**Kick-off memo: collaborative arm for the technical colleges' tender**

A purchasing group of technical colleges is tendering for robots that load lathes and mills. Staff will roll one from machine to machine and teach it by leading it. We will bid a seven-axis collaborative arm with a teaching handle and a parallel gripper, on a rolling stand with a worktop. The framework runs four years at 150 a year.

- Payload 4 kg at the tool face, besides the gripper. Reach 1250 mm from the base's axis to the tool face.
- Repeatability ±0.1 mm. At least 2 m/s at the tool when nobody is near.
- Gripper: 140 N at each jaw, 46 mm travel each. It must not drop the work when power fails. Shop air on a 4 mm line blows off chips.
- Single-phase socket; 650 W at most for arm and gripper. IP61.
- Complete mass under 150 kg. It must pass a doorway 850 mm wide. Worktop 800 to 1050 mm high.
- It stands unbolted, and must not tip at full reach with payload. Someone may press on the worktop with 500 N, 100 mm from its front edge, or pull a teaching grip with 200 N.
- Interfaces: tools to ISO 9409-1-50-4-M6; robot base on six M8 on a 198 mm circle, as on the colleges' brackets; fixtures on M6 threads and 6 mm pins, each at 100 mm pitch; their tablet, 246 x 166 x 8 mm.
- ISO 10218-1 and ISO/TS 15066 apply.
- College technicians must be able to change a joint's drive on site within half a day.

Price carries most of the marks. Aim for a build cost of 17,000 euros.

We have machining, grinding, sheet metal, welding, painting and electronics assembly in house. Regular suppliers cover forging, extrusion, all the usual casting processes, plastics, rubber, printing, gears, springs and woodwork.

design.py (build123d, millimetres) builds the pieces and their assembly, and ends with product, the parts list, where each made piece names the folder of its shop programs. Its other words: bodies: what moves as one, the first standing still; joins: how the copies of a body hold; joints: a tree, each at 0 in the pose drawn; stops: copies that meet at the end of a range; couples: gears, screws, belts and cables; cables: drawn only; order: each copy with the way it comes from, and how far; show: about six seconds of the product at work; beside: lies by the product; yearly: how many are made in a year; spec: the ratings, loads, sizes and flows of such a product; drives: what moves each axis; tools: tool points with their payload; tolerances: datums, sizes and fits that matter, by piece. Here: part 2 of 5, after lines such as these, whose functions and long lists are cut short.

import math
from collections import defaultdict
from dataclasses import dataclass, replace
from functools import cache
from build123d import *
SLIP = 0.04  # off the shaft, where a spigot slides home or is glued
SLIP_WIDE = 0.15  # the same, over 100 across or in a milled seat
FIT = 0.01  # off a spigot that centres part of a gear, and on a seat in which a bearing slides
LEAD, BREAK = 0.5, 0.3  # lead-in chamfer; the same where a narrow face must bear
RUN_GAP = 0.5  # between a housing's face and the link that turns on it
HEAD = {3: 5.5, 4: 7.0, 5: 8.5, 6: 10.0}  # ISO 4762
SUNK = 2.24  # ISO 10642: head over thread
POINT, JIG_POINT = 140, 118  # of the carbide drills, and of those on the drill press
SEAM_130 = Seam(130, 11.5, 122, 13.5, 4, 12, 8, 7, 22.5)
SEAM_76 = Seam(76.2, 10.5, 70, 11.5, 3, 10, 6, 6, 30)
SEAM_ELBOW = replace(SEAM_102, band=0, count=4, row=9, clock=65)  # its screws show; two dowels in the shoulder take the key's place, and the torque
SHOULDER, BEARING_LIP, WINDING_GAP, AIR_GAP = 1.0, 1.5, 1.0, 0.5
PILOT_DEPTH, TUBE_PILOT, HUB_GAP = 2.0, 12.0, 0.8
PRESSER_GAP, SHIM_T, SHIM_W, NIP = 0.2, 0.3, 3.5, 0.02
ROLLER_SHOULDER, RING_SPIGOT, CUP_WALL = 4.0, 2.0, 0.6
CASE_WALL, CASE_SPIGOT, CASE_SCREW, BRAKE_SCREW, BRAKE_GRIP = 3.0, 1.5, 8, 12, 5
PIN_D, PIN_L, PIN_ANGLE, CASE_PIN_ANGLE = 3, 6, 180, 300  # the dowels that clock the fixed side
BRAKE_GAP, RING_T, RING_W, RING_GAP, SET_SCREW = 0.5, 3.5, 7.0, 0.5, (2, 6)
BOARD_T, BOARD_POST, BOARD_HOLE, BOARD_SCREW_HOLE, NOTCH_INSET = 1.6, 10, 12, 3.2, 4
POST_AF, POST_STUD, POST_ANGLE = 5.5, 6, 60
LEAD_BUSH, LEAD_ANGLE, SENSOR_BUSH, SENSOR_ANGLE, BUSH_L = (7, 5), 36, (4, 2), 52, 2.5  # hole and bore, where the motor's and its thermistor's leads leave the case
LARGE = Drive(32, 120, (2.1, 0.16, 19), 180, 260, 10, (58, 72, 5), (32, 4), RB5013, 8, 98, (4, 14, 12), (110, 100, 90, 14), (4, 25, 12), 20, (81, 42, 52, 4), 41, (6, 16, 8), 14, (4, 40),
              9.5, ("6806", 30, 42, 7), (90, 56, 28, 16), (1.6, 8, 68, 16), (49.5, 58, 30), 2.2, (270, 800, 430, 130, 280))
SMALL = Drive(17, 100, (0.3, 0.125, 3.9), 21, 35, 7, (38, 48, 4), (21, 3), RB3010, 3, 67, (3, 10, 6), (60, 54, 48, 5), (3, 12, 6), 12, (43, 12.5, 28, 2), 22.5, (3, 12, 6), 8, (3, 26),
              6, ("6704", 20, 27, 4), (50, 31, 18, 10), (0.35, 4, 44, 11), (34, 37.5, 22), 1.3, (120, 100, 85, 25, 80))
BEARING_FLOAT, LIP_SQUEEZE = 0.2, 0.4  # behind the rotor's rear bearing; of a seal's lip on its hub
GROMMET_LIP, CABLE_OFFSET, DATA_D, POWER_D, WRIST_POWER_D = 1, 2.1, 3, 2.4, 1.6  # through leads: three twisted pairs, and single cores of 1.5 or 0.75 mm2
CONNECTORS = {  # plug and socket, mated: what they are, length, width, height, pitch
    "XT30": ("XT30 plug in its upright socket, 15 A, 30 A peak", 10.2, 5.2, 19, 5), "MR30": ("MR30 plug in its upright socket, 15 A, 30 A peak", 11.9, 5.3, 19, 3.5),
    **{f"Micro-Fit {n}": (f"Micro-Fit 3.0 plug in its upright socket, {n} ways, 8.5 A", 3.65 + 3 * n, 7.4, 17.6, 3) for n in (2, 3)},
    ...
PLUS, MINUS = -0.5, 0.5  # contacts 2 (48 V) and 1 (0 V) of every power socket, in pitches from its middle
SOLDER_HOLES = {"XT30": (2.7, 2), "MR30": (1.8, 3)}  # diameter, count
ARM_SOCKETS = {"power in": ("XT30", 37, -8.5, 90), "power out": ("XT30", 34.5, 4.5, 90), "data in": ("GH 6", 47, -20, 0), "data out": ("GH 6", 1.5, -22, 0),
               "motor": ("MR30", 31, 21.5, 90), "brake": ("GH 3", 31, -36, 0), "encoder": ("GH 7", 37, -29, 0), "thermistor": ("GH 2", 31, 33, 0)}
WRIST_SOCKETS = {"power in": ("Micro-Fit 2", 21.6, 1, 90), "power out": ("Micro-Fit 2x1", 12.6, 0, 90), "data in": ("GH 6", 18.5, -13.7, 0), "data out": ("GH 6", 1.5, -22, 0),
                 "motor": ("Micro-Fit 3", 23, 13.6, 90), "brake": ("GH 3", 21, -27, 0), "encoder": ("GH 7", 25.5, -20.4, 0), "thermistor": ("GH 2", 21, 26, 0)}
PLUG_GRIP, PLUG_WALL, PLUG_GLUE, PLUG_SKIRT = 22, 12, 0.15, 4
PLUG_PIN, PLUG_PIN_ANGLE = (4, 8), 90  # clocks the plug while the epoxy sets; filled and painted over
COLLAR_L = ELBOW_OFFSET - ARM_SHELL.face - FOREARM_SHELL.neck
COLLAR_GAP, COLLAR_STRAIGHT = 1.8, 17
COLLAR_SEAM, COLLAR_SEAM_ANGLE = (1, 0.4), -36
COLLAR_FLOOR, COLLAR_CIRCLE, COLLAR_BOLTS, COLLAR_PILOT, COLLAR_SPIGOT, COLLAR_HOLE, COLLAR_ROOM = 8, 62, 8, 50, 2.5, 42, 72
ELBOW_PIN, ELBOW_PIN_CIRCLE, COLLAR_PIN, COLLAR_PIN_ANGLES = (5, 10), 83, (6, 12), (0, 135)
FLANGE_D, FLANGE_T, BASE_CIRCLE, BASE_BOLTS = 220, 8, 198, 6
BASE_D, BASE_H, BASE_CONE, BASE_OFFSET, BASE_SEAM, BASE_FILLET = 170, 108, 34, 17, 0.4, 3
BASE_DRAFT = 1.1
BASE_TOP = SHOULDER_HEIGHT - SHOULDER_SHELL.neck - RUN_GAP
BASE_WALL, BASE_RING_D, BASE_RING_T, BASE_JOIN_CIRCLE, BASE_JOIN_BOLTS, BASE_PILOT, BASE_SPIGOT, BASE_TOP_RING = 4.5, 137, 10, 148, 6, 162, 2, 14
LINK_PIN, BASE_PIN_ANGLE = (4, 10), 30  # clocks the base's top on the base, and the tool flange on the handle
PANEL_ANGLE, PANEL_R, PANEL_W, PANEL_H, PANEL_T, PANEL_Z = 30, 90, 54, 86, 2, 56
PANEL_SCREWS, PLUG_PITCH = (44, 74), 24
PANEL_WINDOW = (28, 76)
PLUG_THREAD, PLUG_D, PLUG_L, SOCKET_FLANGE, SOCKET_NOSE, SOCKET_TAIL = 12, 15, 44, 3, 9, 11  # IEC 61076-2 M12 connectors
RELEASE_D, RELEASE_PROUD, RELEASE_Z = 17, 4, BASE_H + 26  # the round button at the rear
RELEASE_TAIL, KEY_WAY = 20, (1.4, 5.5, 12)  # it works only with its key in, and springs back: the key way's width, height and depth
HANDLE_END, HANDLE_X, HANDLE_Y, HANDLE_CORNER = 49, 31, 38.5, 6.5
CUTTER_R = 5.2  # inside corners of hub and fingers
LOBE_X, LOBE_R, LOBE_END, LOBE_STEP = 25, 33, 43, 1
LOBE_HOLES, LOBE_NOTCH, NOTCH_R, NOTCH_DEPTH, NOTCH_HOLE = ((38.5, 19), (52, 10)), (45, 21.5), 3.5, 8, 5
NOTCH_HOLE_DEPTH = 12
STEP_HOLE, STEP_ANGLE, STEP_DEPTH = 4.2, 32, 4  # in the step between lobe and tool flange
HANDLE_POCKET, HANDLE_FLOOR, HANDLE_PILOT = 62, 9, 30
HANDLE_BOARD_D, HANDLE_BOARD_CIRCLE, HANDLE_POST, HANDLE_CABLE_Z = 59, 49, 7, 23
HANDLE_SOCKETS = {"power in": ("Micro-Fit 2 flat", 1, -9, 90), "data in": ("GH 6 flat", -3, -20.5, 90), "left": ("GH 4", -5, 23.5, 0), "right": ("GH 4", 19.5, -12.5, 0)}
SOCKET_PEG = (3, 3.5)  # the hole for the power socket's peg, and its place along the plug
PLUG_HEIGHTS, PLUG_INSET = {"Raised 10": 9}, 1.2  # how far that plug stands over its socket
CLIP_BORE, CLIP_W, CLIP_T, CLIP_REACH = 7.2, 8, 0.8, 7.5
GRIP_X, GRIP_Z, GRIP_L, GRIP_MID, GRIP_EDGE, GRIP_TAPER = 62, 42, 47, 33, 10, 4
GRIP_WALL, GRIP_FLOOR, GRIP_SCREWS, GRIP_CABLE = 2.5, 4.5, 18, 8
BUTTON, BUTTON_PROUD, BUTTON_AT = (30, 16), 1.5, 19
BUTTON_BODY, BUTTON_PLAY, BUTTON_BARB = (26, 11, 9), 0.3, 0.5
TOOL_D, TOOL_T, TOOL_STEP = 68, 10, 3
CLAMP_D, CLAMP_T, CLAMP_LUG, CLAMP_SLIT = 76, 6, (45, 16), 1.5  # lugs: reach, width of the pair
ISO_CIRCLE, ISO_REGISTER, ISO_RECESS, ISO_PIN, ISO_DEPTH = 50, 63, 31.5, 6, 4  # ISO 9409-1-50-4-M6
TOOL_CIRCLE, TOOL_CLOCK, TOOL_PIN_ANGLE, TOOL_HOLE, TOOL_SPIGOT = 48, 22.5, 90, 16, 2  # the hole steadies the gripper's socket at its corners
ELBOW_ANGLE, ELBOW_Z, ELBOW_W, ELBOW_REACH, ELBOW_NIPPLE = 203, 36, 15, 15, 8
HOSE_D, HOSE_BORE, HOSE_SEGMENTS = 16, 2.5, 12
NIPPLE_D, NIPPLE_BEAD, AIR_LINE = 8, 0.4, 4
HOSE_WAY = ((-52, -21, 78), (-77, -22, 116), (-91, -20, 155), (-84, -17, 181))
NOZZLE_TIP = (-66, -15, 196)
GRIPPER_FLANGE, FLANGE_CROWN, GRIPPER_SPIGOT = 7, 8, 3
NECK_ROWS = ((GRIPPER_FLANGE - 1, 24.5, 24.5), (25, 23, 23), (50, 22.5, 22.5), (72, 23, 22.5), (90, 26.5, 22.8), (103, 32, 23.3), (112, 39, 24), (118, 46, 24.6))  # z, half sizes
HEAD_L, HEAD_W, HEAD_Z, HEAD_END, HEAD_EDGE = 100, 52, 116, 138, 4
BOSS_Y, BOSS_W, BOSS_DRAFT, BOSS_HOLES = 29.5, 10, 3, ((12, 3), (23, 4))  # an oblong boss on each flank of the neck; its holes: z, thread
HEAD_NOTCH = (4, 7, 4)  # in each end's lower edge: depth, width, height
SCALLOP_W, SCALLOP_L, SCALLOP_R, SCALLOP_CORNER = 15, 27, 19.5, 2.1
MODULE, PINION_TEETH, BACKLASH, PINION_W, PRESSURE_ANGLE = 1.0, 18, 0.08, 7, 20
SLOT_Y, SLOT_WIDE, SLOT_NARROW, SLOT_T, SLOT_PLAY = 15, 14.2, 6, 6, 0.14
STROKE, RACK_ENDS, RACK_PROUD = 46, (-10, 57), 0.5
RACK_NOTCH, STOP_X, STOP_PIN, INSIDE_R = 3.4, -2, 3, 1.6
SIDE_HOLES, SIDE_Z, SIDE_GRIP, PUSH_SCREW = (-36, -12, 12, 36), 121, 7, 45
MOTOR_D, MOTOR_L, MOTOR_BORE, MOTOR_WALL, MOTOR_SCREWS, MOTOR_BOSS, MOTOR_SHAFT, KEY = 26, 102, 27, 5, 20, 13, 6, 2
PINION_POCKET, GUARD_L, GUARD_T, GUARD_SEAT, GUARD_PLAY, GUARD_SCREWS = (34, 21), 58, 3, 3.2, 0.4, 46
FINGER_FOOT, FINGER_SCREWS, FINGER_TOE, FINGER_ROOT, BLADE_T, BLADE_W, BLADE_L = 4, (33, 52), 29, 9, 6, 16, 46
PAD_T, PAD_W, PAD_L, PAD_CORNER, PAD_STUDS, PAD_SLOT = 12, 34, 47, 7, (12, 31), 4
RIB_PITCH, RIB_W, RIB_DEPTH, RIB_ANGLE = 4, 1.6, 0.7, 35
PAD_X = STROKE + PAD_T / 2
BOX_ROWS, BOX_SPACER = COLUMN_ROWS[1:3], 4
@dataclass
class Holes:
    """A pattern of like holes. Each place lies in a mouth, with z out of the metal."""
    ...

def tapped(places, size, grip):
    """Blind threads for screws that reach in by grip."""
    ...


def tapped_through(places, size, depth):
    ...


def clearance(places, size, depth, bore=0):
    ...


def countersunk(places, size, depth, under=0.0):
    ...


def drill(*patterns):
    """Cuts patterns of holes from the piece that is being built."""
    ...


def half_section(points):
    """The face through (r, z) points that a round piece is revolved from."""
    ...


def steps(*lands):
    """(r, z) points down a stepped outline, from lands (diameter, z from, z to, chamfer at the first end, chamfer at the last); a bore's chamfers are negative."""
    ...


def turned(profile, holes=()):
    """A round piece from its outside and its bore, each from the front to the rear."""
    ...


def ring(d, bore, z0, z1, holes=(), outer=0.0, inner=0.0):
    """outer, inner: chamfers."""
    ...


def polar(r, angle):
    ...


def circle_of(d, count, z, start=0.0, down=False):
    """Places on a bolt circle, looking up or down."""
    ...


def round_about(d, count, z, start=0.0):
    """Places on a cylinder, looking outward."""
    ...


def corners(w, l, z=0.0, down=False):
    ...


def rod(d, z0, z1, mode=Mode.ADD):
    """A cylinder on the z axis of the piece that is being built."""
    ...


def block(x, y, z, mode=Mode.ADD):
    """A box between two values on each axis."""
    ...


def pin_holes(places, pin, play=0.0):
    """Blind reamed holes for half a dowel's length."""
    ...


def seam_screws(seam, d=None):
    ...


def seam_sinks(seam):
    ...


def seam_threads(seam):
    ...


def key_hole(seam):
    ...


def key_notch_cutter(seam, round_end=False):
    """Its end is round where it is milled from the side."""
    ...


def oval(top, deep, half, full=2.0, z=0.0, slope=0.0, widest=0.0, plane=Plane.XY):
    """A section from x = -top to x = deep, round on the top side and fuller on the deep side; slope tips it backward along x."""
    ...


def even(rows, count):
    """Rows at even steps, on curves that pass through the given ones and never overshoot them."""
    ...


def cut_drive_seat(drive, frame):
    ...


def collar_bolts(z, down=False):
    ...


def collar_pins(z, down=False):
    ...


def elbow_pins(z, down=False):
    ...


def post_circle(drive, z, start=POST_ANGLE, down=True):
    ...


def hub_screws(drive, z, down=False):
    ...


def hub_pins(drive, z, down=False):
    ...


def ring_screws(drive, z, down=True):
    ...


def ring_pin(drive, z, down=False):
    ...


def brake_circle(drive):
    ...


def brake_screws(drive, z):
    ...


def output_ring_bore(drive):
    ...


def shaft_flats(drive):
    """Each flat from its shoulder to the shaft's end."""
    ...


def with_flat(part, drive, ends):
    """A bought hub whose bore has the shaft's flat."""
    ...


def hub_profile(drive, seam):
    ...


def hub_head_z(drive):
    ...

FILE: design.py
def hub_holes(drive, seam):
    pin_d, pin_l = drive.hub_pin
    holes = {"front": [clearance(hub_screws(drive, seam.depth), drive.hub_screws[0], seam.depth, seam.depth - hub_head_z(drive))], "rim": [seam_threads(seam)],
             "rear": [Holes(hub_pins(drive, 0, down=True), pin_d + SLIP / 2, pin_l + drive.z_cup - drive.cup[3] + 1, through=False, ream=True)]}
    if seam is SEAM_ELBOW:
        holes["front"].append(pin_holes(elbow_pins(seam.depth), ELBOW_PIN))
    else:
        holes["rim"].append(key_hole(seam))
    return holes


def make_output_hub(drive, seam):
    """Its skirt is centred on the output flange, clamps the bearing's inner ring through the shim, and carries the seal's lip."""
    return turned(hub_profile(drive, seam), [h for side in hub_holes(drive, seam).values() for h in side])


def sockets_of(drive):
    return WRIST_SOCKETS if drive is SMALL else ARM_SOCKETS


def notch_x(drive):
    """Where the arriving leads are gripped in the board's edge."""
    return drive.board[1] - NOTCH_INSET


def servo_outline(drive):
    r, reach, corner = drive.board
    with BuildSketch() as outline:
        Circle(r)
        Rectangle(reach, 2 * r, align=(Align.MIN, Align.CENTER))
        fillet(outline.vertices().group_by(Axis.X)[-1], corner)
        with Locations((0, 0), (notch_x(drive), 0)):
            Circle(BOARD_HOLE / 2, mode=Mode.SUBTRACT)
        fillet(outline.vertices().group_by(Axis.X)[-1].filter_by_position(Axis.Y, -BOARD_HOLE / 2, BOARD_HOLE / 2), 0.6)
        with PolarLocations(drive.rear_circle / 2, 3, POST_ANGLE):
            Circle(BOARD_SCREW_HOLE / 2, mode=Mode.SUBTRACT)
    return outline.sketch


def make_servo_board(drive):
    with BuildPart() as piece:
        extrude(servo_outline(drive), BOARD_T)
        for kind, x, y, turn in sockets_of(drive).values():
            if kind in SOLDER_HOLES:
                with Locations(Pos(x, -y) * Rot(0, 0, turn)), GridLocations(CONNECTORS[kind][4], 0, SOLDER_HOLES[kind][1], 1):
                    rod(SOLDER_HOLES[kind][0], 0, BOARD_T, Mode.SUBTRACT)
    return piece.part


# ================================================================ drives: the bought pieces
def make_roller_inner(roller):
    _, bore, _, w, race_d = roller
    return ring(race_d - 0.05, bore, 0, -w, inner=BREAK)


def make_roller_outer(roller):
    _, _, d, w, race_d = roller
    return ring(d, race_d + 0.05, 0, -w, outer=LEAD)


def make_shim(roller):
    bore = roller[1]
    return ring(bore + 2 * SHIM_W, bore + SLIP_WIDE, SHIM_T, 0)


def make_flexspline(drive):
    """The thin diaphragm between boss and wall lets the cup cone. Its two dowel holes come 0.2 under size, and are reamed with the output flange's."""
    d, _, boss, floor = drive.cup
    disc, inside = drive.z_cup - 1, drive.z_cup - floor
    profile = (steps((boss, drive.z_cup, disc), (d, disc, drive.z_web, LEAD)),
               steps((drive.pilot_d, drive.z_cup, inside, -BREAK)) + [(boss / 2, inside), (boss / 2, disc - CUP_WALL)] + steps((d - 2 * CUP_WALL, disc - CUP_WALL, drive.z_web)))
    return turned(profile, [clearance(hub_screws(drive, drive.z_cup), drive.hub_screws[0], floor), Holes(hub_pins(drive, drive.z_cup), drive.hub_pin[0], floor, ream=True)])


def make_circular_spline(drive):
    d, _, spigot, w = drive.ring
    front, rear = drive.z_ring + RING_SPIGOT, drive.z_web - RING_SPIGOT
    outside = steps((spigot - FIT, front, drive.z_ring, BREAK), (d, drive.z_ring, drive.z_web, BREAK, BREAK), (spigot - FIT, drive.z_web, rear, 0, BREAK))
    return turned((outside, steps((drive.cup[0] + 0.1, front, rear))),
                  [clearance(ring_screws(drive, drive.z_ring, down=False), drive.ring_screws[0], w), Holes(ring_pin(drive, drive.z_ring), PIN_D, w, ream=True)])


def make_wave_generator(drive):
    """Pressed on until its hub meets the front bearing's inner ring. Its bore is made to order, ground to K5 so that it is always tight, with a flat and a seat for the seal."""
    outside = steps((drive.cup[0] - 2 * CUP_WALL - 0.1, drive.z_ring, drive.z_web, LEAD), (drive.shaft_d + 2 * SHOULDER, drive.z_web, drive.z_nose))
    inside = steps((drive.tube_seal[0], drive.z_ring, drive.z_shaft, -BREAK), (drive.shaft_d, drive.z_shaft, drive.z_nose, 0, -BREAK))
    return with_flat(turned((outside, inside)), drive, (drive.z_shaft, shaft_flats(drive)[0][0] + 0.2))


def make_stator(drive):
    d, bore, length, stack = drive.stator
    step, rear = drive.z_rotor - stack, drive.z_stator - length
    return turned((steps((d - 3, drive.z_stator, drive.z_rotor, 1), (d, drive.z_rotor, step), (d - 3, step, rear, 0, 1)),
                   steps((bore + 1, drive.z_stator, drive.z_rotor), (bore, drive.z_rotor, step), (bore + 1, step, rear))))


def make_rotor(drive):
    return ring(drive.stator[1] - 2 * AIR_GAP, drive.shaft_d + 2 * SHOULDER, drive.z_rotor, drive.z_rotor - drive.stator[3], inner=LEAD)


def brake_head_z(drive):
    return drive.z_brake + BRAKE_GRIP - BRAKE_SCREW


def make_brake(drive):
    (_, _, d, length), z, bore = drive.brake, drive.z_brake, drive.shaft_d + 5
    profile = steps((d - SLIP, z, z - length, BREAK, BREAK)), steps((bore, z, z - 2), (brake_circle(drive) - 5, z - 2, z - 4.2), (bore, z - 4.2, z - length))
    return turned(profile, [clearance(brake_screws(drive, z - length), 3, length, brake_head_z(drive) - z + length)])


def make_brake_disc(drive):
    """Its hub slides on the flat, and spaces the motor's encoder ring off the rear bearing."""
    z, hub, front, rear = drive.z_brake, drive.shaft_d + 4, drive.z_rear - drive.bearing[3], drive.z_reader + RING_GAP + RING_T
    outside = steps((drive.shaft_d + 2 * SHOULDER, front, z - 1), (hub, z - 1, z - 2.1), (brake_circle(drive) - 6, z - 2.1, z - 4.1), (hub, z - 4.1, rear))
    return with_flat(turned((outside, steps((drive.shaft_d + SLIP, front, rear, -BREAK)))), drive, (z - 1, rear))


def make_bush(hole, bore):
    return ring(hole + 0.4, bore, 0, -BUSH_L, outer=BREAK, inner=BREAK)


def through_leads(power_d):
    """Each lead's socket, contact, diameter, and angle in a grommet."""
    return ("power", PLUS, power_d, -60), ("power", MINUS, power_d, 60), ("data", 0, DATA_D, 180)


def make_board_grommet(power_d):
    """Grips the through leads, so that their twist doesn't reach the plugs."""
    rim = BOARD_HOLE + 2 * GROMMET_LIP
    with BuildPart() as piece:
        rod(BOARD_HOLE, 0, BOARD_T)
        rod(rim - 1, BOARD_T, BOARD_T + GROMMET_LIP)
        rod(rim, -GROMMET_LIP, 0)
        for _, _, d, angle in through_leads(power_d):
            with Locations(polar(CABLE_OFFSET, angle)):
                rod(d, -GROMMET_LIP, BOARD_T + GROMMET_LIP, Mode.SUBTRACT)
    return piece.part


def encoder_ring_thread(bore, z):
    """The set screw's thread, from the rim to the bore; z: the ring's front face."""
    return (bore / 2 + RING_W, 0, z - RING_T / 2), (bore / 2, 0, z - RING_T / 2)


def encoder_ring(bore, z):
    return ring(bore + 2 * RING_W, bore, z, z - RING_T, [Holes(round_about(bore + 2 * RING_W, 1, z - RING_T / 2), SET_SCREW[0], RING_W + 1)])


def motor_ring_seat(drive):
    return drive.shaft_d + SLIP, drive.z_reader + RING_GAP + RING_T


def output_ring_seat(drive):
    return output_ring_bore(drive), drive.z_output_ring


def make_motor_ring(drive):
    return encoder_ring(*motor_ring_seat(drive))


def make_output_ring(drive):
    return encoder_ring(*output_ring_seat(drive))


def make_encoder_reader(drive):
    """Centred in the case by its spigot and screwed to it; the board's posts pass it freely."""
    z, rear = drive.z_reader, drive.z_reader - BOARD_T
    outside = steps((drive.room_d - FIT, z + CASE_SPIGOT, z, BREAK), (drive.case_d, z, rear))
    inside = steps((drive.room_d - 3, z + CASE_SPIGOT, z), (drive.tube_d + 4, z, rear))
    return turned((outside, inside), [Holes(post_circle(drive, rear, 0), BOARD_SCREW_HOLE, BOARD_T), Holes(post_circle(drive, rear), POST_AF + 2, BOARD_T)])


def make_connector(kind):
    """Socket and plug as one, on the board's face, with the rib that keys them."""
    _, length, width, height, _ = CONNECTORS[kind]
    with BuildPart() as piece:
        with BuildSketch():
            Rectangle(length, width)
        extrude(amount=height - PLUG_HEIGHTS.get(kind, 0.45 * height))
        with BuildSketch():
            RectangleRounded(length - PLUG_INSET, width - PLUG_INSET, 0.5)
            with Locations((0, width / 2)):
                Rectangle(length / 4, 1, align=(Align.CENTER, Align.MAX))
        extrude(amount=height)
    return piece.part


def tube_seal(drive):
    return drive.tube_d, *drive.tube_seal


def make_lip_seal(bore, d, w):
    lip = bore / 2 - LIP_SQUEEZE
    return turned((steps((d + 0.2, 0, -w, 0, 0.3)), [(d / 2 - 1, 0), (d / 2 - 1, 1 - w), (bore / 2 + 1, 1 - w), (bore / 2 + 1, -1), (lip, -1), (lip, -1.5), (bore / 2 + 0.5, -w)]))


def race(bearing):
    _, bore, d, _ = bearing
    return bore + 0.32 * (d - bore)


def ball_track(bearing, play=0.0):
    _, bore, d, w = bearing
    land, crest, front, rear = race(bearing) + 4 * play, bore + 0.7 * (d - bore) + 4 * play, 0.7 * w + play, 0.3 * w - play
    return steps((land, w, front), (crest, front, rear), (land, rear, 0))


def make_bearing_inner(bearing):
    return turned((ball_track(bearing), steps((bearing[1], bearing[3], 0, -BREAK, -BREAK))))


def make_bearing_outer(bearing):
    return turned((steps((bearing[2], bearing[3], 0, BREAK, BREAK)), ball_track(bearing, 0.1)))


def make_post(length):
    """Hexagon spacer, M3 stud below and M3 thread above."""
    with BuildPart() as piece:
        with BuildSketch():
            RegularPolygon(POST_AF / 2, 6, major_radius=False)
        extrude(amount=length)
        rod(3, -POST_STUD, 0)
        rod(3, length - post_thread(length), length, Mode.SUBTRACT)
    return piece.part


def post_thread(length):
    return min(length - 1.5, 8)


# ================================================================ screws and nuts
def make_screw(standard, d, length):
    """A screw of that standard, its shank toward -z from the face that bears."""
    r, tip = d / 2, 0.12 * d
    heads = {"ISO4762": lambda: [(0, d), (HEAD[d] / 2 - 0.08 * d, d), (HEAD[d] / 2, 0.9 * d), (HEAD[d] / 2, 0), (r, 0)],
             "ISO7380": lambda: [(0, 0.55 * d), (0.38 * d, 0.55 * d), (0.7 * d, 0.38 * d), (0.87 * d, 0.22 * d), (0.95 * d, 0.08 * d), (0.95 * d, 0), (r, 0)],
             "ISO10642": lambda: [(0, 0), (SUNK * r, 0), (r, r - SUNK * r)],
             "ISO4026": lambda: [(0, 0), (r, 0)],
             "WOOD": lambda: [(0, 0), (d, 0), (r, -r)],
             "TAPPING": lambda: [(0, 0.83 * d), (0.62 * d, 0.83 * d), (0.95 * d, 0.48 * d), (0.95 * d, 0), (r, 0)]}
    head = heads[standard]()
    point = {"WOOD": [(r, 1.2 * d - length), (0.2, -length)], "TAPPING": [(r, 0.8 * d - length), (0.3, -length)]}.get(standard, [(r, tip - length), (r - tip, -length)])
    key = {"ISO4762": 0.8, "ISO4026": 0.45}.get(standard, 0.63) * d
    with BuildPart() as piece:
        revolve(half_section([*head, *point, (0, -length)]), Axis.Z)
        with BuildSketch(Plane.XY.offset(head[0][1])):
            RegularPolygon(key / 2, 6, major_radius=False)
        extrude(amount=-0.45 * d, mode=Mode.SUBTRACT)
    return piece.part


def make_nut(d, flats, height):
    with BuildPart() as piece:
        with BuildSketch():
            RegularPolygon(flats / 2, 6, major_radius=False)
            Circle(d / 2, mode=Mode.SUBTRACT)
        extrude(amount=height)
        revolve(half_section([(0, 0), *steps((1.2 * flats, height, 0, 0.1 * flats, 0.1 * flats))[::-1], (0, height)]), Axis.Z, mode=Mode.INTERSECT)
    return piece.part


def make_box_spacer():
    return ring(14, 6.4, BOX_SPACER, 0)


# ================================================================ tubes and elbow collar
def tube_profile(seam, wall, length):
    band = RUN_GAP + seam.band
    return (steps((seam.d, length, band, 0.3), (seam.seat, band, RUN_GAP)),
            steps((seam.bore, length, length - PLUG_GRIP, -LEAD), (seam.d - 2 * wall, length - PLUG_GRIP, seam.depth), (seam.bore, seam.depth, RUN_GAP, 0, -LEAD)))


def plug_pin(d, z=0.0):
    """On a cylinder, in the middle of the bonded seat that starts at z."""
    return round_about(d, 1, z - PLUG_GRIP / 2, PLUG_PIN_ANGLE)


def tube_holes(seam, wall, length):
    return [seam_sinks(seam), Holes(plug_pin(seam.d, length), PLUG_PIN[0] + SLIP / 2, wall, ream=True)]


def make_tube(seam, wall, length):
    with BuildPart() as piece:
        add(turned(tube_profile(seam, wall, length), tube_holes(seam, wall, length)))
        add(key_notch_cutter(seam, round_end=True), mode=Mode.SUBTRACT)
    return piece.part


def plug_profile(seam):
    return (steps((seam.bore - SLIP, seam.depth, 0, BREAK), (seam.bore - PLUG_GLUE, -LEAD, -PLUG_GRIP, 0, BREAK)),
            steps((seam.bore - 2 * PLUG_WALL, seam.depth, 0, -1), (seam.bore - 2 * PLUG_SKIRT, 0, -PLUG_GRIP, 0, -LEAD)))


def plug_holes(seam):
    return [tapped_through(seam_screws(seam, seam.bore), seam.screw, PLUG_WALL + 0.5), key_hole(seam), Holes(plug_pin(seam.bore), PLUG_PIN[0], PLUG_SKIRT + 0.5, ream=True)]


def make_tube_plug(seam):
    """Bonded with epoxy against the shoulder in a tube's far end and pinned, it takes the next housing as an output hub does"""
    return turned(plug_profile(seam), plug_holes(seam))


def collar_profile():
    seam, floor = SEAM_ELBOW, COLLAR_L - COLLAR_FLOOR
    outside = [(COLLAR_PILOT / 2 - SLIP / 2 - LEAD, COLLAR_L + COLLAR_SPIGOT), (COLLAR_PILOT / 2 - SLIP / 2, COLLAR_L + COLLAR_SPIGOT - LEAD), (COLLAR_PILOT / 2 - SLIP / 2, COLLAR_L),
               (SEAM_76.d / 2 + 0.5, COLLAR_L), (SEAM_76.d / 2 + 2, COLLAR_L - 3), (seam.d / 2 - 1.5, COLLAR_STRAIGHT + 2), (seam.d / 2, COLLAR_STRAIGHT - 1), (seam.d / 2, COLLAR_GAP)]
    inside = steps((COLLAR_HOLE, COLLAR_L + COLLAR_SPIGOT, floor, -LEAD, -1), (COLLAR_ROOM, floor, seam.depth), (seam.bore, seam.depth, COLLAR_GAP, 0, -LEAD))
    return outside, inside


def collar_holes():
    seam = SEAM_ELBOW
    return {"front": [clearance(collar_bolts(COLLAR_L), 4, COLLAR_FLOOR), Holes(collar_pins(COLLAR_L), COLLAR_PIN[0] + SLIP / 2, COLLAR_FLOOR, ream=True)],
            "rear": [pin_holes(elbow_pins(seam.depth, down=True), ELBOW_PIN, SLIP / 2)],
            "rim": [seam_sinks(seam)]}


def collar_seam():
    """(r, z) points along the floor of the seam line, from the forearm's end to the elbow's."""
    return [(r - COLLAR_SEAM[1], z) for r, z in collar_profile()[0][3:]]


def make_elbow_collar():
    with BuildPart() as piece:
        add(turned(collar_profile(), [h for side in collar_holes().values() for h in side]))
        for turn in (0, 180):
            with BuildSketch(Plane.XZ.rotated((0, 0, COLLAR_SEAM_ANGLE + turn))):
                Polygon(*collar_seam(), (SEAM_ELBOW.d, COLLAR_GAP), (SEAM_ELBOW.d, COLLAR_L), align=None)
            extrude(amount=COLLAR_SEAM[0] / 2, both=True, mode=Mode.SUBTRACT)
    return piece.part

# ================================================================ base
def base_r(z):
    return BASE_D / 2 + (BASE_H - z) * math.tan(math.radians(BASE_DRAFT))


def panel_frame():
    """On the base's pad: z outward, y upward."""
    return Rot(0, 0, PANEL_ANGLE) * Location(Plane((PANEL_R, 0, PANEL_Z), (0, 1, 0), (1, 0, 0)))


def base_join(z, down=False):
    return circle_of(BASE_JOIN_CIRCLE, BASE_JOIN_BOLTS, z, 0, down)


def base_pin(z, down=False):
    return circle_of(BASE_JOIN_CIRCLE, 1, z, BASE_PIN_ANGLE, down)


def base_holes():
    return [countersunk(circle_of(BASE_CIRCLE, BASE_BOLTS, FLANGE_T), 8, FLANGE_T, 0.2), clearance(base_join(BASE_H - BASE_SPIGOT), 5, BASE_RING_T - BASE_SPIGOT - 1),
            tapped_through([panel_frame() * p for p in corners(*PANEL_SCREWS)], 3, 16), Holes(base_pin(BASE_H - BASE_SPIGOT), LINK_PIN[0] + SLIP / 2, BASE_RING_T - BASE_SPIGOT - 1, ream=True)]


def base_pad(front, lean=0.0):
    """The raised face for the connectors."""
    top, spread = PANEL_Z + PANEL_H / 2 + 2, math.tan(math.radians(BASE_DRAFT))
    with BuildPart() as pad:
        for z in (FLANGE_T - 1, top):
            with BuildSketch(Plane.XY.offset(z).rotated((0, 0, PANEL_ANGLE))):
                Rectangle(front + lean * (top - z), PANEL_W + 2 + 2 * spread * (top - z), align=(Align.MIN, Align.CENTER))
        loft()
    return pad.part


def base_profile():
    """The drum, and inside it the pilot, the ring with its seat for the screws' heads, and the room."""
    under, wide = BASE_H - BASE_RING_T, BASE_D - 2 * BASE_WALL
    return ([(BASE_D / 2, BASE_H), (base_r(FLANGE_T), FLANGE_T), (FLANGE_D / 2, FLANGE_T), (FLANGE_D / 2, 0)],
            steps((BASE_PILOT, BASE_H, BASE_H - BASE_SPIGOT), (BASE_RING_D, BASE_H - BASE_SPIGOT, under + 1), (wide - 2.5, under + 1, under), (wide, under, 0)))


def make_base():
    outside, inside = base_profile()
    with BuildPart() as piece:
        revolve(half_section([(0, BASE_H), *outside, (0, 0)]), Axis.Z)
        fillet(piece.edges().filter_by(GeomType.CIRCLE).filter_by_position(Axis.Z, FLANGE_T, FLANGE_T).sort_by(SortBy.RADIUS)[0], BASE_FILLET)
        add(base_pad(PANEL_R))
        revolve(half_section([(0, BASE_H), *inside, (0, 0)]), Axis.Z, mode=Mode.SUBTRACT)
        with BuildSketch(Plane(panel_frame())):
            RectangleRounded(*PANEL_WINDOW, 8)
        extrude(amount=-16, mode=Mode.SUBTRACT)
        drill(*base_holes())
    return piece.part


def first_joint():
    """J1's drive in the base: the deep side lies to the rear."""
    return Pos(0, -BASE_OFFSET, BASE_TOP) * Rot(0, 0, 90)


def base_top_body(low, high, wall=0.0):
    """The drafted drum, cut by the cone about J1."""
    spread = math.tan(math.radians(BASE_CONE))
    with BuildPart() as body:
        revolve(half_section([(0, low), (base_r(low) - wall, low), (base_r(high) - wall, high), (0, high)]), Axis.Z)
        with Locations((0, -BASE_OFFSET, low)):
            Cone(*(SEAM_130.d / 2 - wall * math.hypot(1, spread) + (BASE_TOP - z) * spread for z in (low, high)), high - low, align=(Align.CENTER, Align.CENTER, Align.MIN), mode=Mode.INTERSECT)
    return body.part


def base_top_room():
    low = BASE_H - BASE_SPIGOT
    with BuildPart() as room:
        add(base_top_body(low + BASE_TOP_RING, BASE_TOP - LARGE.wall - PILOT_DEPTH, BASE_WALL))
        rod(BASE_RING_D, low, low + BASE_TOP_RING + 1)
    return room.part


def base_top_holes():
    return [tapped(base_join(BASE_H - BASE_SPIGOT, down=True), 5, 9), pin_holes(base_pin(BASE_H - BASE_SPIGOT, down=True), LINK_PIN)]


def release_frame():
    """On the drum's rear, looking outward."""
    return Rot(0, 0, 90) * Pos(base_r(RELEASE_Z), 0, RELEASE_Z) * Rot(0, 90 - BASE_DRAFT, 0)


def release_hole():
    return tapped_through([release_frame()], PLUG_THREAD, BASE_WALL + 1)


def make_release_button():
    with BuildPart() as piece:
        revolve(half_section([(0, RELEASE_PROUD), *steps((RELEASE_D - 6, RELEASE_PROUD, 2.5, LEAD), (RELEASE_D, 2.5, 0, 1), (PLUG_THREAD, 0, -RELEASE_TAIL)), (0, -RELEASE_TAIL)]), Axis.Z)
        with BuildSketch(Plane.XY.offset(RELEASE_PROUD)):
            Rectangle(*KEY_WAY[:2], rotation=90)
        extrude(amount=-KEY_WAY[2], mode=Mode.SUBTRACT)
    return piece.part


def make_base_top():
    with BuildPart() as piece:
        add(base_top_body(BASE_H + BASE_SEAM, BASE_TOP))
        revolve(half_section([(0, BASE_H + 1), *steps((BASE_PILOT - SLIP_WIDE, BASE_H + 1, BASE_H - BASE_SPIGOT, 0, LEAD)), (0, BASE_H - BASE_SPIGOT)]), Axis.Z)
        add(base_top_room(), mode=Mode.SUBTRACT)
        cut_drive_seat(LARGE, first_joint())
        drill(*base_top_holes(), release_hole())
    return piece.part


def plug_places(z=0.0):
    return [Pos(0, k * PLUG_PITCH, z) for k in (-1, 0, 1)]


def make_connector_panel():
    with BuildPart() as piece:
        with BuildSketch():
            RectangleRounded(PANEL_W, PANEL_H, 4)
        extrude(amount=PANEL_T)
        drill(Holes(plug_places(PANEL_T), PLUG_THREAD + 0.3, PANEL_T), clearance(corners(*PANEL_SCREWS, PANEL_T), 3, PANEL_T))
    return piece.part


def make_panel_socket():
    with BuildPart() as piece:
        with BuildSketch():
            RegularPolygon(8.5, 6, major_radius=False)
        extrude(amount=SOCKET_FLANGE)
        rod(PLUG_THREAD, -SOCKET_TAIL, SOCKET_FLANGE + SOCKET_NOSE)
    return piece.part


def make_cable_plug():
    with BuildPart() as piece:
        revolve(half_section([(0, PLUG_L), (4.5, PLUG_L), (5.5, 30), (PLUG_D / 2 - 0.5, 28), (PLUG_D / 2 - 0.5, 12), *steps((PLUG_D + 1, 12, 0, LEAD, LEAD)), (0, 0)]), Axis.Z)
        rod(PLUG_THREAD, 0, SOCKET_NOSE + 1, Mode.SUBTRACT)
    return piece.part


# ================================================================ handle and tool flange
def handle_outline(lobe=0):
    """lobe: its radius."""
    with BuildSketch() as outline:
        Circle(SEAM_76.d / 2)
        RectangleRounded(2 * HANDLE_X, 2 * HANDLE_Y, HANDLE_CORNER)
        if lobe:
            with Locations((LOBE_X, 0)):
                Circle(lobe)
        offset(amount=CUTTER_R)
        offset(amount=-CUTTER_R)
    return outline.sketch


def grip_frames():
    """On the hub's two flats: z outward, x toward the lobe."""
    return [Location(Plane((0, s * HANDLE_Y, GRIP_MID), (1, 0, 0), (0, s, 0))) for s in (1, -1)]


def grip_screws(z):
    return [Pos(s * GRIP_SCREWS / 2, 0, z) for s in (-1, 1)]


def tool_screws(z):
    return circle_of(TOOL_CIRCLE, 4, z, TOOL_CLOCK)


def tool_pin(z):
    return circle_of(TOOL_CIRCLE, 1, z, TOOL_PIN_ANGLE)


def lobe_notches():
    """On the floor of each notch in the lobe's rim: x out of the rim."""
    x, y = LOBE_NOTCH
    return [Pos(x, s * y, LOBE_END - NOTCH_DEPTH) * Rot(0, 0, s * math.degrees(math.atan2(y, x - LOBE_X))) for s in (-1, 1)]


def lobe_notch():
    with BuildSketch() as notch:
        SlotCenterPoint((NOTCH_R, 0), (0, 0), 2 * NOTCH_R)
    return notch.sketch


def handle_posts(z, down=True):
    return circle_of(HANDLE_BOARD_CIRCLE, 3, z, POST_ANGLE - TOOL_CLOCK, down)


def elbow_frame():
    return round_about(SEAM_76.d, 1, ELBOW_Z, ELBOW_ANGLE)[0]


def handle_holes():
    wall = HANDLE_Y - HANDLE_POCKET / 2 + 2.5
    return {"front": [tapped_through(tool_screws(HANDLE_END), 4, HANDLE_FLOOR), tapped_through(handle_posts(HANDLE_END, down=False), 3, HANDLE_FLOOR),
                      tapped([Pos(x, s * y, LOBE_END) for x, y in LOBE_HOLES for s in (-1, 1)], 3, 5), pin_holes(tool_pin(HANDLE_END), LINK_PIN)],
            "notches": [Holes(lobe_notches(), NOTCH_HOLE, NOTCH_HOLE_DEPTH, through=False)],
            "sides": [seam_sinks(SEAM_76), tapped_through([f * p for f in grip_frames() for p in grip_screws(0)], 3, wall),
                      Holes(round_about(2 * HANDLE_Y, 2, HANDLE_CABLE_Z, 90), GRIP_CABLE, wall), tapped_through([elbow_frame()], 5, wall),
                      Holes([round_about(SEAM_76.d, 1, (LOBE_END + HANDLE_END) / 2, s * STEP_ANGLE)[0] for s in (-1, 1)], STEP_HOLE, STEP_DEPTH, through=False, point=JIG_POINT)]}


def make_handle_hub():
    seam, shoulder = SEAM_76, RUN_GAP + SEAM_76.band
    with BuildPart() as piece:
        rod(seam.seat, RUN_GAP, shoulder)
        extrude(Pos(0, 0, shoulder) * handle_outline(LOBE_R), LOBE_END - NOTCH_DEPTH - shoulder)
        extrude(Pos(0, 0, LOBE_END - NOTCH_DEPTH) * handle_outline(LOBE_R - LOBE_STEP), NOTCH_DEPTH)
        extrude(Pos(0, 0, LOBE_END) * handle_outline(), HANDLE_END - LOBE_END)
        for floor in lobe_notches():
            extrude(floor * lobe_notch(), NOTCH_DEPTH, mode=Mode.SUBTRACT)
        add(key_notch_cutter(seam), mode=Mode.SUBTRACT)
        bore = steps((HANDLE_PILOT, HANDLE_END, HANDLE_END - HANDLE_FLOOR), (HANDLE_POCKET, HANDLE_END - HANDLE_FLOOR, seam.depth), (seam.bore, seam.depth, RUN_GAP, 0, -LEAD))
        revolve(half_section([(0, HANDLE_END), *bore, (0, RUN_GAP)]), Axis.Z, mode=Mode.SUBTRACT)
        drill(*(h for side in handle_holes().values() for h in side))
    return piece.part


def handle_board_outline():
    with BuildSketch() as outline:
        Circle(HANDLE_BOARD_D / 2)
        with PolarLocations(HANDLE_BOARD_CIRCLE / 2, 3, POST_ANGLE):
            Circle(BOARD_SCREW_HOLE / 2, mode=Mode.SUBTRACT)
    return outline.sketch


def make_handle_board():
    with BuildPart() as piece:
        extrude(handle_board_outline(), BOARD_T)
        _, x, y, _ = HANDLE_SOCKETS["power in"]
        with Locations((x + SOCKET_PEG[1], -y)):
            rod(SOCKET_PEG[0], 0, BOARD_T, Mode.SUBTRACT)
    return piece.part


def make_cable_clip():
    """A P-clip: the screw on z, the loop along y."""
    with BuildPart() as piece:
        with BuildSketch(Plane.XZ):
            with Locations((-CLIP_W / 2, 0)):
                Rectangle(CLIP_W / 2 + CLIP_REACH, 2 * CLIP_T, align=Align.MIN)
            with Locations((CLIP_REACH, CLIP_BORE / 2 + CLIP_T)):
                Circle(CLIP_BORE / 2 + CLIP_T)
                Circle(CLIP_BORE / 2, mode=Mode.SUBTRACT)
        extrude(amount=CLIP_W / 2, both=True)
        rod(BOARD_SCREW_HOLE, 0, 2 * CLIP_T, Mode.SUBTRACT)
    return piece.part


def button_frames():
    """On a grip's end and on its top."""
    x = GRIP_X / 2 - BUTTON_AT * math.tan(math.radians(GRIP_TAPER))
    return [Pos(0, 0, GRIP_L), Pos(x, 0, BUTTON_AT) * Rot(0, 90 - GRIP_TAPER, 0)]


def grip_body(wall=0.0):
    with BuildPart() as body:
        with BuildSketch(Plane.XY.offset(wall)):
            RectangleRounded(GRIP_X - 2 * wall, GRIP_Z - 2 * wall, GRIP_EDGE + 3 - wall)
        extrude(amount=GRIP_L - 2 * wall, taper=GRIP_TAPER)
        fillet(body.faces().sort_by(Axis.Z)[-1].edges(), GRIP_EDGE - 1 - wall)
    return body.part


def make_grip():
    with BuildPart() as piece:
        add(grip_body())
        add(split(grip_body(GRIP_WALL), Plane.XY.offset(GRIP_FLOOR), mode=Mode.PRIVATE), mode=Mode.SUBTRACT)
        with BuildSketch(*button_frames()):
            SlotOverall(BUTTON_BODY[0] + 2 * BUTTON_PLAY, BUTTON_BODY[1] + 2 * BUTTON_PLAY)
        extrude(amount=GRIP_WALL + 1, both=True, mode=Mode.SUBTRACT)
        with BuildSketch():
            SlotCenterToCenter(2 * (GRIP_MID - HANDLE_CABLE_Z), GRIP_CABLE, rotation=90)
        extrude(amount=GRIP_FLOOR, mode=Mode.SUBTRACT)
        drill(Holes(grip_screws(GRIP_FLOOR), 3.6, GRIP_FLOOR))
    return piece.part


def make_button():
    with BuildPart() as piece:
        with BuildSketch():
            SlotOverall(*BUTTON)
        extrude(amount=BUTTON_PROUD)
        fillet(piece.faces().sort_by(Axis.Z)[-1].edges(), 1)
        with BuildSketch():
            SlotOverall(*BUTTON_BODY[:2])
        extrude(amount=-BUTTON_BODY[2])
        with BuildSketch(Plane.XY.offset(-GRIP_WALL - BUTTON_PLAY)):
            SlotOverall(*(size + 2 * (BUTTON_PLAY + BUTTON_BARB) for size in BUTTON_BODY[:2]))
        extrude(amount=-2.5, taper=20)
    return piece.part


def tool_flange_profile():
    return (steps((ISO_REGISTER, TOOL_T, TOOL_T - TOOL_STEP, LEAD), (TOOL_D, TOOL_T - TOOL_STEP, 0, 0.8, LEAD), (HANDLE_PILOT - SLIP, 0, -TOOL_SPIGOT, 0, LEAD)),
            steps((ISO_RECESS, TOOL_T, TOOL_T - ISO_DEPTH, -LEAD), (TOOL_HOLE, TOOL_T - ISO_DEPTH, -TOOL_SPIGOT)))


def iso_screws(z, down=False):
    return circle_of(ISO_CIRCLE, 4, z, 45, down)


def tool_flange_holes():
    return [tapped_through(iso_screws(TOOL_T), 6, TOOL_T), clearance(tool_screws(TOOL_T), 4, TOOL_T, 5), Holes(circle_of(ISO_CIRCLE, 1, TOOL_T), ISO_PIN, TOOL_T, ream=True),
            Holes(tool_pin(TOOL_T), LINK_PIN[0] + SLIP / 2, TOOL_T, ream=True)]


def make_tool_flange():
    return turned(tool_flange_profile(), tool_flange_holes())


def clamp_outline():
    reach, width = CLAMP_LUG
    with BuildSketch() as outline:
        Circle(CLAMP_D / 2)
        Rectangle(reach, width, align=(Align.MIN, Align.CENTER))
        Circle(TOOL_D / 2 + SLIP, mode=Mode.SUBTRACT)
        Rectangle(reach, CLAMP_SLIT, align=(Align.MIN, Align.CENTER), mode=Mode.SUBTRACT)
    return outline.sketch


def clamp_screw(side):
    """On a lug's outer face, looking outward."""
    return [Pos((CLAMP_LUG[0] + CLAMP_D / 2) / 2, side * CLAMP_LUG[1] / 2, CLAMP_T / 2) * Rot(-90 * side, 0, 0)]


def clamp_holes():
    lug = (CLAMP_LUG[1] - CLAMP_SLIT) / 2
    return [tapped_through(clamp_screw(-1), 3, lug), clearance(clamp_screw(1), 3, lug)]


def make_clamp_ring():
    """A slit ring with two lugs, drawn tight round the tool flange's rim."""
    with BuildPart() as piece:
        extrude(clamp_outline(), CLAMP_T)
        drill(*clamp_holes())
    return piece.part


def make_dowel(d, length):
    with BuildPart() as piece:
        rod(d, 0, length)
        chamfer(piece.edges().filter_by(GeomType.CIRCLE), d / 10)
    return piece.part


def nipple(play=0.0):
    """With the bead that the hose's first socket snaps over."""
    r = NIPPLE_D / 2 + play
    return Solid.revolve(half_section([(0, 0), (r, 0), (r, 3), (r + NIPPLE_BEAD, 3.4), (r + NIPPLE_BEAD, 4.4), (r - LEAD, ELBOW_NIPPLE + play), (0, ELBOW_NIPPLE + play)]), 360, Axis.Z)


def make_air_elbow():
    """z out of the hub, the nipple toward -x, the inlet for the shop's air line toward +x."""
    with BuildPart() as piece:
        rod(5, -6, 0)
        with BuildSketch():
            RegularPolygon(5, 6, major_radius=False)
        extrude(amount=ELBOW_REACH - ELBOW_W / 2)
        with Locations((0, 0, ELBOW_REACH)):
            Box(ELBOW_W, ELBOW_W, ELBOW_W)
        with Locations(Pos(-ELBOW_W / 2, 0, ELBOW_REACH) * Rot(0, -90, 0)):
            add(nipple())
            rod(HOSE_BORE, -ELBOW_W, ELBOW_NIPPLE, Mode.SUBTRACT)
            rod(AIR_LINE, -ELBOW_W, -3, Mode.SUBTRACT)
    return piece.part


def make_air_hose():
    """Ball-and-socket segments from the elbow's nipple to a nozzle by the fingers."""
    start = Vector(*polar(SEAM_76.d / 2 + ELBOW_REACH, ELBOW_ANGLE), ELBOW_Z + ELBOW_W / 2)
    first = start + Vector(0, 0, 14)
    way = Edge.make_spline([first, *HOSE_WAY], [(0, 0, 1), Vector(NOZZLE_TIP) - Vector(HOSE_WAY[-1])])
    knots = [start, *(way @ (k / (HOSE_SEGMENTS - 1)) for k in range(HOSE_SEGMENTS)), Vector(NOZZLE_TIP)]
    with BuildPart() as piece:
        for a, b in zip(knots, knots[1:]):
            r, length = HOSE_D / 2, (b - a).length
            side = [(r - 3, 0), (r, 2.5), (r, 4.5), (r - 3, length - 2), (r - 4.5, length + 2)] if b != knots[-1] else [(r - 3, 0), (r - 1.5, 3), (2.5, 9), (2, length)]
            add(Solid.revolve(half_section([(0, 0), *side, (0, side[-1][1])]), 360, Axis.Z).moved(Location(Plane(a, z_dir=b - a))))
        bore = Edge.make_spline([*knots[:-1], knots[-1] + (knots[-1] - knots[-2]).normalized()], [(0, 0, 1), knots[-1] - knots[-2]])
        sweep(Face(Wire.make_circle(HOSE_BORE / 2, Plane(start))), bore, mode=Mode.SUBTRACT)
        with Locations(start):
            add(nipple(0.01), mode=Mode.SUBTRACT)
    return piece.part


# ================================================================ gripper
SLOT_Z = HEAD_END - 2 * SLOT_T
MOTOR_Z = HEAD_Z
POCKET_Z = MOTOR_Z + MOTOR_WALL
PINION_Z = SLOT_Z - (PINION_W - SLOT_T) / 2
RACK_TOP = HEAD_END + RACK_PROUD
PITCH_R = MODULE * PINION_TEETH / 2


def gripper_neck():
    with BuildPart() as neck:
        loft([oval(x, x, y, z=z) for z, x, y in even(NECK_ROWS, 16)])
    return neck.part


def boss_frame(side, z):
    return Location(Plane((0, side * BOSS_Y, z), (1, 0, 0), (0, side, 0)))


def neck_bosses():
    """They rise out of the flange, and are drafted toward the parting."""
    low, high = FLANGE_CROWN + 1, BOSS_HOLES[-1][0]
    with BuildPart() as bosses:
        for side in (-1, 1):
            with BuildSketch(boss_frame(side, (low + high) / 2)):
                SlotCenterToCenter(high - low, BOSS_W, rotation=90)
            extrude(amount=SCALLOP_R - BOSS_Y, taper=-BOSS_DRAFT)
    return bosses.part


def scallop_frames():
    """At each flange screw, on the floor of its scallop: z outward, y along the neck."""
    return [Rot(0, 0, 45 + 90 * k) * Location(Plane((SCALLOP_R, 0, GRIPPER_FLANGE), (0, 1, 0), (1, 0, 0))) for k in range(4)]


def scallop():
    with BuildSketch() as shield:
        Polygon((-SCALLOP_W / 2, 0), (SCALLOP_W / 2, 0), (SCALLOP_W / 2, 10), (3, SCALLOP_L), (-3, SCALLOP_L), (-SCALLOP_W / 2, 10), align=None)
        fillet(shield.vertices().filter_by_position(Axis.Y, 9, 11), 20)
        fillet(shield.vertices().filter_by(lambda v: v.Y < 1 or v.Y > SCALLOP_L - 0.1), SCALLOP_CORNER)
    return shield.sketch


def side_frame(x, z, side):
    return Location(Plane((x, side * HEAD_W / 2, z), (1, 0, 0), (0, side, 0)))


def motor_screws(z):
    return circle_of(MOTOR_SCREWS, 2, z)


def guard_screws(z):
    return circle_of(GUARD_SCREWS, 2, z)


def gripper_holes():
    wall = HEAD_W / 2 - SLOT_Y - SLOT_WIDE / 2
    return {"flange": [clearance(iso_screws(0, down=True), 6, GRIPPER_FLANGE), Holes(circle_of(ISO_CIRCLE, 1, 0, down=True), ISO_PIN + SLIP, 5.5, through=False, ream=True)],
            "head": [tapped(guard_screws(HEAD_END - GUARD_SEAT), 3, 5), clearance(motor_screws(POCKET_Z), 3, MOTOR_WALL), Holes([Pos(0, 0, POCKET_Z)], MOTOR_BOSS + 0.05, MOTOR_WALL, ream=True)],
            "sides": [tapped([side_frame(x, SIDE_Z, s) for x in SIDE_HOLES for s in (-1, 1)], 4, SIDE_GRIP), *(tapped([boss_frame(s, z) for s in (-1, 1)], size, 1.5 * size) for z, size in BOSS_HOLES),
                      Holes([side_frame(-s * STOP_X, SLOT_Z + SLOT_T / 2, s) for s in (-1, 1)], STOP_PIN, wall, ream=True)]}


def head_notches():
    """On the head's ends, at their lower edge: z outward, x across the head."""
    return [Rot(0, 0, turn) * Location(Plane((HEAD_L / 2, 0, HEAD_Z), (0, 1, 0), (1, 0, 0))) for turn in (0, 180)]


def head_notch():
    with BuildSketch() as notch:
        RectangleRounded(HEAD_NOTCH[1], 2 * HEAD_NOTCH[2], INSIDE_R)
    return notch.sketch


def gripper_head():
    with BuildPart() as head:
        with BuildSketch(Plane.YZ) as end:
            with Locations((0, HEAD_Z)):
                Rectangle(HEAD_W, HEAD_END - HEAD_Z, align=(Align.CENTER, Align.MIN))
            fillet(end.vertices().group_by(Axis.Y)[-1], HEAD_EDGE)
        extrude(amount=HEAD_L / 2, both=True)
        with BuildSketch():
            RectangleRounded(HEAD_L, HEAD_W, 3)
        extrude(amount=HEAD_END, mode=Mode.INTERSECT)
    return head.part


def make_gripper_body():
    with BuildPart() as piece:
        revolve(half_section([(0, FLANGE_CROWN), (SCALLOP_R, FLANGE_CROWN), *steps((ISO_REGISTER, GRIPPER_FLANGE + 0.2, 0), (ISO_RECESS - SLIP, 0, -GRIPPER_SPIGOT)), (0, -GRIPPER_SPIGOT)]), Axis.Z)
        add(gripper_neck())
        add(neck_bosses())
        add(gripper_head())
        for frame in scallop_frames():
            extrude(frame * scallop(), 15, mode=Mode.SUBTRACT)
        for frame in head_notches():
            extrude(frame * head_notch(), -HEAD_NOTCH[0], mode=Mode.SUBTRACT)
        rod(MOTOR_BORE, -GRIPPER_SPIGOT, MOTOR_Z, Mode.SUBTRACT)
        for y in (-SLOT_Y, SLOT_Y):
            block((-HEAD_L, HEAD_L), (y - SLOT_WIDE / 2, y + SLOT_WIDE / 2), (SLOT_Z, SLOT_Z + SLOT_T), Mode.SUBTRACT)
            block((-HEAD_L, HEAD_L), (y - SLOT_NARROW / 2, y + SLOT_NARROW / 2), (SLOT_Z, HEAD_END), Mode.SUBTRACT)
        with BuildSketch(Plane.XY.offset(POCKET_Z)):
            SlotOverall(*PINION_POCKET)
        extrude(amount=HEAD_END - POCKET_Z, mode=Mode.SUBTRACT)
        extrude(Pos(0, 0, HEAD_END) * guard_outline(GUARD_PLAY), -GUARD_SEAT, mode=Mode.SUBTRACT)
        drill(*(h for group in gripper_holes().values() for h in group))
    return piece.part


def guard_outline(more=0.0):
    with BuildSketch() as outline:
        SlotOverall(GUARD_L + more, PINION_POCKET[1] + GUARD_PLAY + more)
    return outline.sketch


def guard_holes():
    return [countersunk(guard_screws(GUARD_T), 3, GUARD_T)]


def make_pinion_guard():
    """Keeps fingers and chips out of the teeth"""
    with BuildPart() as piece:
        extrude(guard_outline(), GUARD_T)
        drill(*guard_holes())
    return piece.part


def make_gripper_motor():
    with BuildPart() as piece:
        rod(MOTOR_D, MOTOR_Z - MOTOR_L, MOTOR_Z)
        rod(MOTOR_BOSS, MOTOR_Z, MOTOR_Z + 2)
        rod(MOTOR_SHAFT + 0.1, MOTOR_Z - 10, MOTOR_Z + 2, Mode.SUBTRACT)
        drill(Holes(motor_screws(MOTOR_Z), 3, 7))
    return piece.part


def make_gripper_shaft():
    with BuildPart() as piece:
        rod(MOTOR_SHAFT - SLIP, MOTOR_Z - 10, PINION_Z + PINION_W)
        chamfer(piece.edges().sort_by(Axis.Z)[-1], BREAK)
        rod(MOTOR_SHAFT + 2, MOTOR_Z + 2, PINION_Z)
        block((0, MOTOR_SHAFT / 2 + 0.95), ((SLIP - KEY) / 2, (KEY - SLIP) / 2), (PINION_Z + 0.5, PINION_Z + PINION_W - 0.5))
    return piece.part


def tooth_gap():
    """The gap between two involute teeth, on the x axis."""
    angle = math.radians(PRESSURE_ANGLE)
    base, root, tip = PITCH_R * math.cos(angle), PITCH_R - 1.25 * MODULE, PITCH_R + 1.2 * MODULE

    def flank(r, side):
        roll = math.acos(min(base / r, 1))
        half = (math.pi * MODULE / 2 + BACKLASH) / (2 * PITCH_R) + math.tan(roll) - roll - math.tan(angle) + angle
        return polar(r, side * math.degrees(half))

    with BuildSketch() as gap:
        with BuildLine():
            for side in (-1, 1):
                Line(flank(root, side), flank(base, side))
                Spline([flank(base + (tip - base) * k / 4, side) for k in range(5)])
            Line(flank(root, -1), flank(root, 1))
            Line(flank(tip, -1), flank(tip, 1))
        make_face()
    return gap.sketch


def pinion_profile():
    """The teeth's ends are chamfered, so that they find the racks' gaps."""
    return steps((2 * (PITCH_R + MODULE), PINION_W, 0, LEAD, LEAD)), steps((MOTOR_SHAFT, PINION_W, 0))


def make_pinion():
    with BuildPart() as piece:
        add(turned(pinion_profile()))
        with BuildSketch():
            with PolarLocations(0, PINION_TEETH):
                add(tooth_gap())
            Rectangle(MOTOR_SHAFT / 2 + 1, KEY, align=(Align.MIN, Align.CENTER))
        extrude(amount=PINION_W, mode=Mode.SUBTRACT)
    return piece.part


def rack_outline():
    """The wide part of the slide, with the notch in which the stop pin runs."""
    back = -SLOT_Y - SLOT_WIDE / 2 + SLOT_PLAY / 2
    with BuildSketch() as outline:
        with Locations((RACK_ENDS[0], back)):
            Rectangle(RACK_ENDS[1] - RACK_ENDS[0], MODULE - PITCH_R - back, align=Align.MIN)
        with Locations((STOP_X + STROKE / 2, back)):
            RectangleRounded(STROKE + STOP_PIN, 2 * RACK_NOTCH, INSIDE_R, mode=Mode.SUBTRACT)
    return outline.sketch


def rack_gaps():
    return [k * math.pi * MODULE for k in range(-2, 18)]


def finger_screws(z):
    return [Pos(x, -SLOT_Y, z) for x in FINGER_SCREWS]


def rack_holes():
    return [tapped(finger_screws(RACK_TOP), 3, 6)]


def make_rack():
    half, lean = (math.pi * MODULE / 2 + BACKLASH) / 2, math.tan(math.radians(PRESSURE_ANGLE))
    low, deep = SLOT_Z + SLOT_PLAY / 2, 1.25 * MODULE
    with BuildPart() as piece:
        extrude(Pos(0, 0, low) * rack_outline(), SLOT_T - SLOT_PLAY)
        block(RACK_ENDS, (-SLOT_Y - (SLOT_NARROW - SLOT_PLAY) / 2, -SLOT_Y + (SLOT_NARROW - SLOT_PLAY) / 2), (low, RACK_TOP))
        with BuildSketch(Plane.XY.offset(low)):
            with Locations(*[(x, -PITCH_R) for x in rack_gaps()]):
                Polygon((deep * lean - half, -deep), (half - deep * lean, -deep), (half + deep * lean, deep), (-half - deep * lean, deep), align=None)
        extrude(amount=SLOT_T, mode=Mode.SUBTRACT)
        drill(*rack_holes())
    return piece.part


def finger_outlines():
    """Foot, root and blade, each with the height of its top."""
    root = PAD_T - 2
    with BuildSketch() as foot:
        a, b, edge = PAD_X - root / 2, PAD_X + root / 2, -SLOT_Y + 5
        Polygon((FINGER_TOE, -SLOT_Y - 5), (b, -SLOT_Y - 5), (b, BLADE_W / 2), (a, BLADE_W / 2), (a, edge), (FINGER_TOE, edge), align=None)
        fillet(foot.vertices().sort_by_distance((a, edge, 0))[0], CUTTER_R)
    return [(foot.sketch, FINGER_FOOT), (Pos(PAD_X, 0) * Rectangle(root, BLADE_W), FINGER_ROOT), (Pos(PAD_X, 0) * RectangleRounded(BLADE_T, BLADE_W, 1), BLADE_L)]


def pad_studs():
    return [Pos(PAD_X + BLADE_T / 2, 0, FINGER_ROOT + z) * Rot(0, 90, 0) for z in PAD_STUDS]


def finger_holes():
    return [clearance(finger_screws(FINGER_FOOT), 3, FINGER_FOOT), tapped_through(pad_studs(), 3, BLADE_T)]


def make_finger():
    levels = finger_outlines()
    with BuildPart() as piece:
        for outline, top in levels:
            extrude(outline, top, dir=(0, 0, 1))
        drill(*finger_holes())
    return piece.part


def pad_outside():
    """The pad with herringbone grooves on both faces: z along the finger, x across the grip."""
    rise = math.tan(math.radians(RIB_ANGLE)) * PAD_W / 2
    with BuildPart() as body:
        with BuildSketch(Plane.YZ):
            with Locations((0, PAD_L / 2)):
                RectangleRounded(PAD_W, PAD_L, PAD_CORNER)
        extrude(amount=PAD_T / 2, both=True)
        with BuildSketch(*(Plane.YZ.offset(s * PAD_T / 2) for s in (-1, 1))):
            with Locations(*[(0, z) for z in range(RIB_PITCH, PAD_L + RIB_PITCH, RIB_PITCH)]):
                Polygon((0, 0), (PAD_W / 2 + 1, -rise), (PAD_W / 2 + 1, RIB_W - rise), (0, RIB_W), (-PAD_W / 2 - 1, RIB_W - rise), (-PAD_W / 2 - 1, -rise), align=None)
        extrude(amount=RIB_DEPTH, both=True, mode=Mode.SUBTRACT)
    return body.part


def pad_pocket():
    with BuildPart() as pocket:
        with BuildSketch():
            RectangleRounded(BLADE_T, BLADE_W, 1)
        extrude(amount=BLADE_L - FINGER_ROOT)
    return pocket.part


def pad_holes():
    return Holes([Pos(PAD_T / 2, 0, z) * Rot(0, 90, 0) for z in PAD_STUDS], 5.7, (PAD_T - BLADE_T) / 2)


def make_pad():
    with BuildPart() as piece:
        add(pad_outside())
        add(pad_pocket(), mode=Mode.SUBTRACT)
        drill(pad_holes())
        block((BLADE_T / 2, PAD_T), (-PAD_SLOT / 2, PAD_SLOT / 2), (0, PAD_STUDS[0]), Mode.SUBTRACT)
    return piece.part
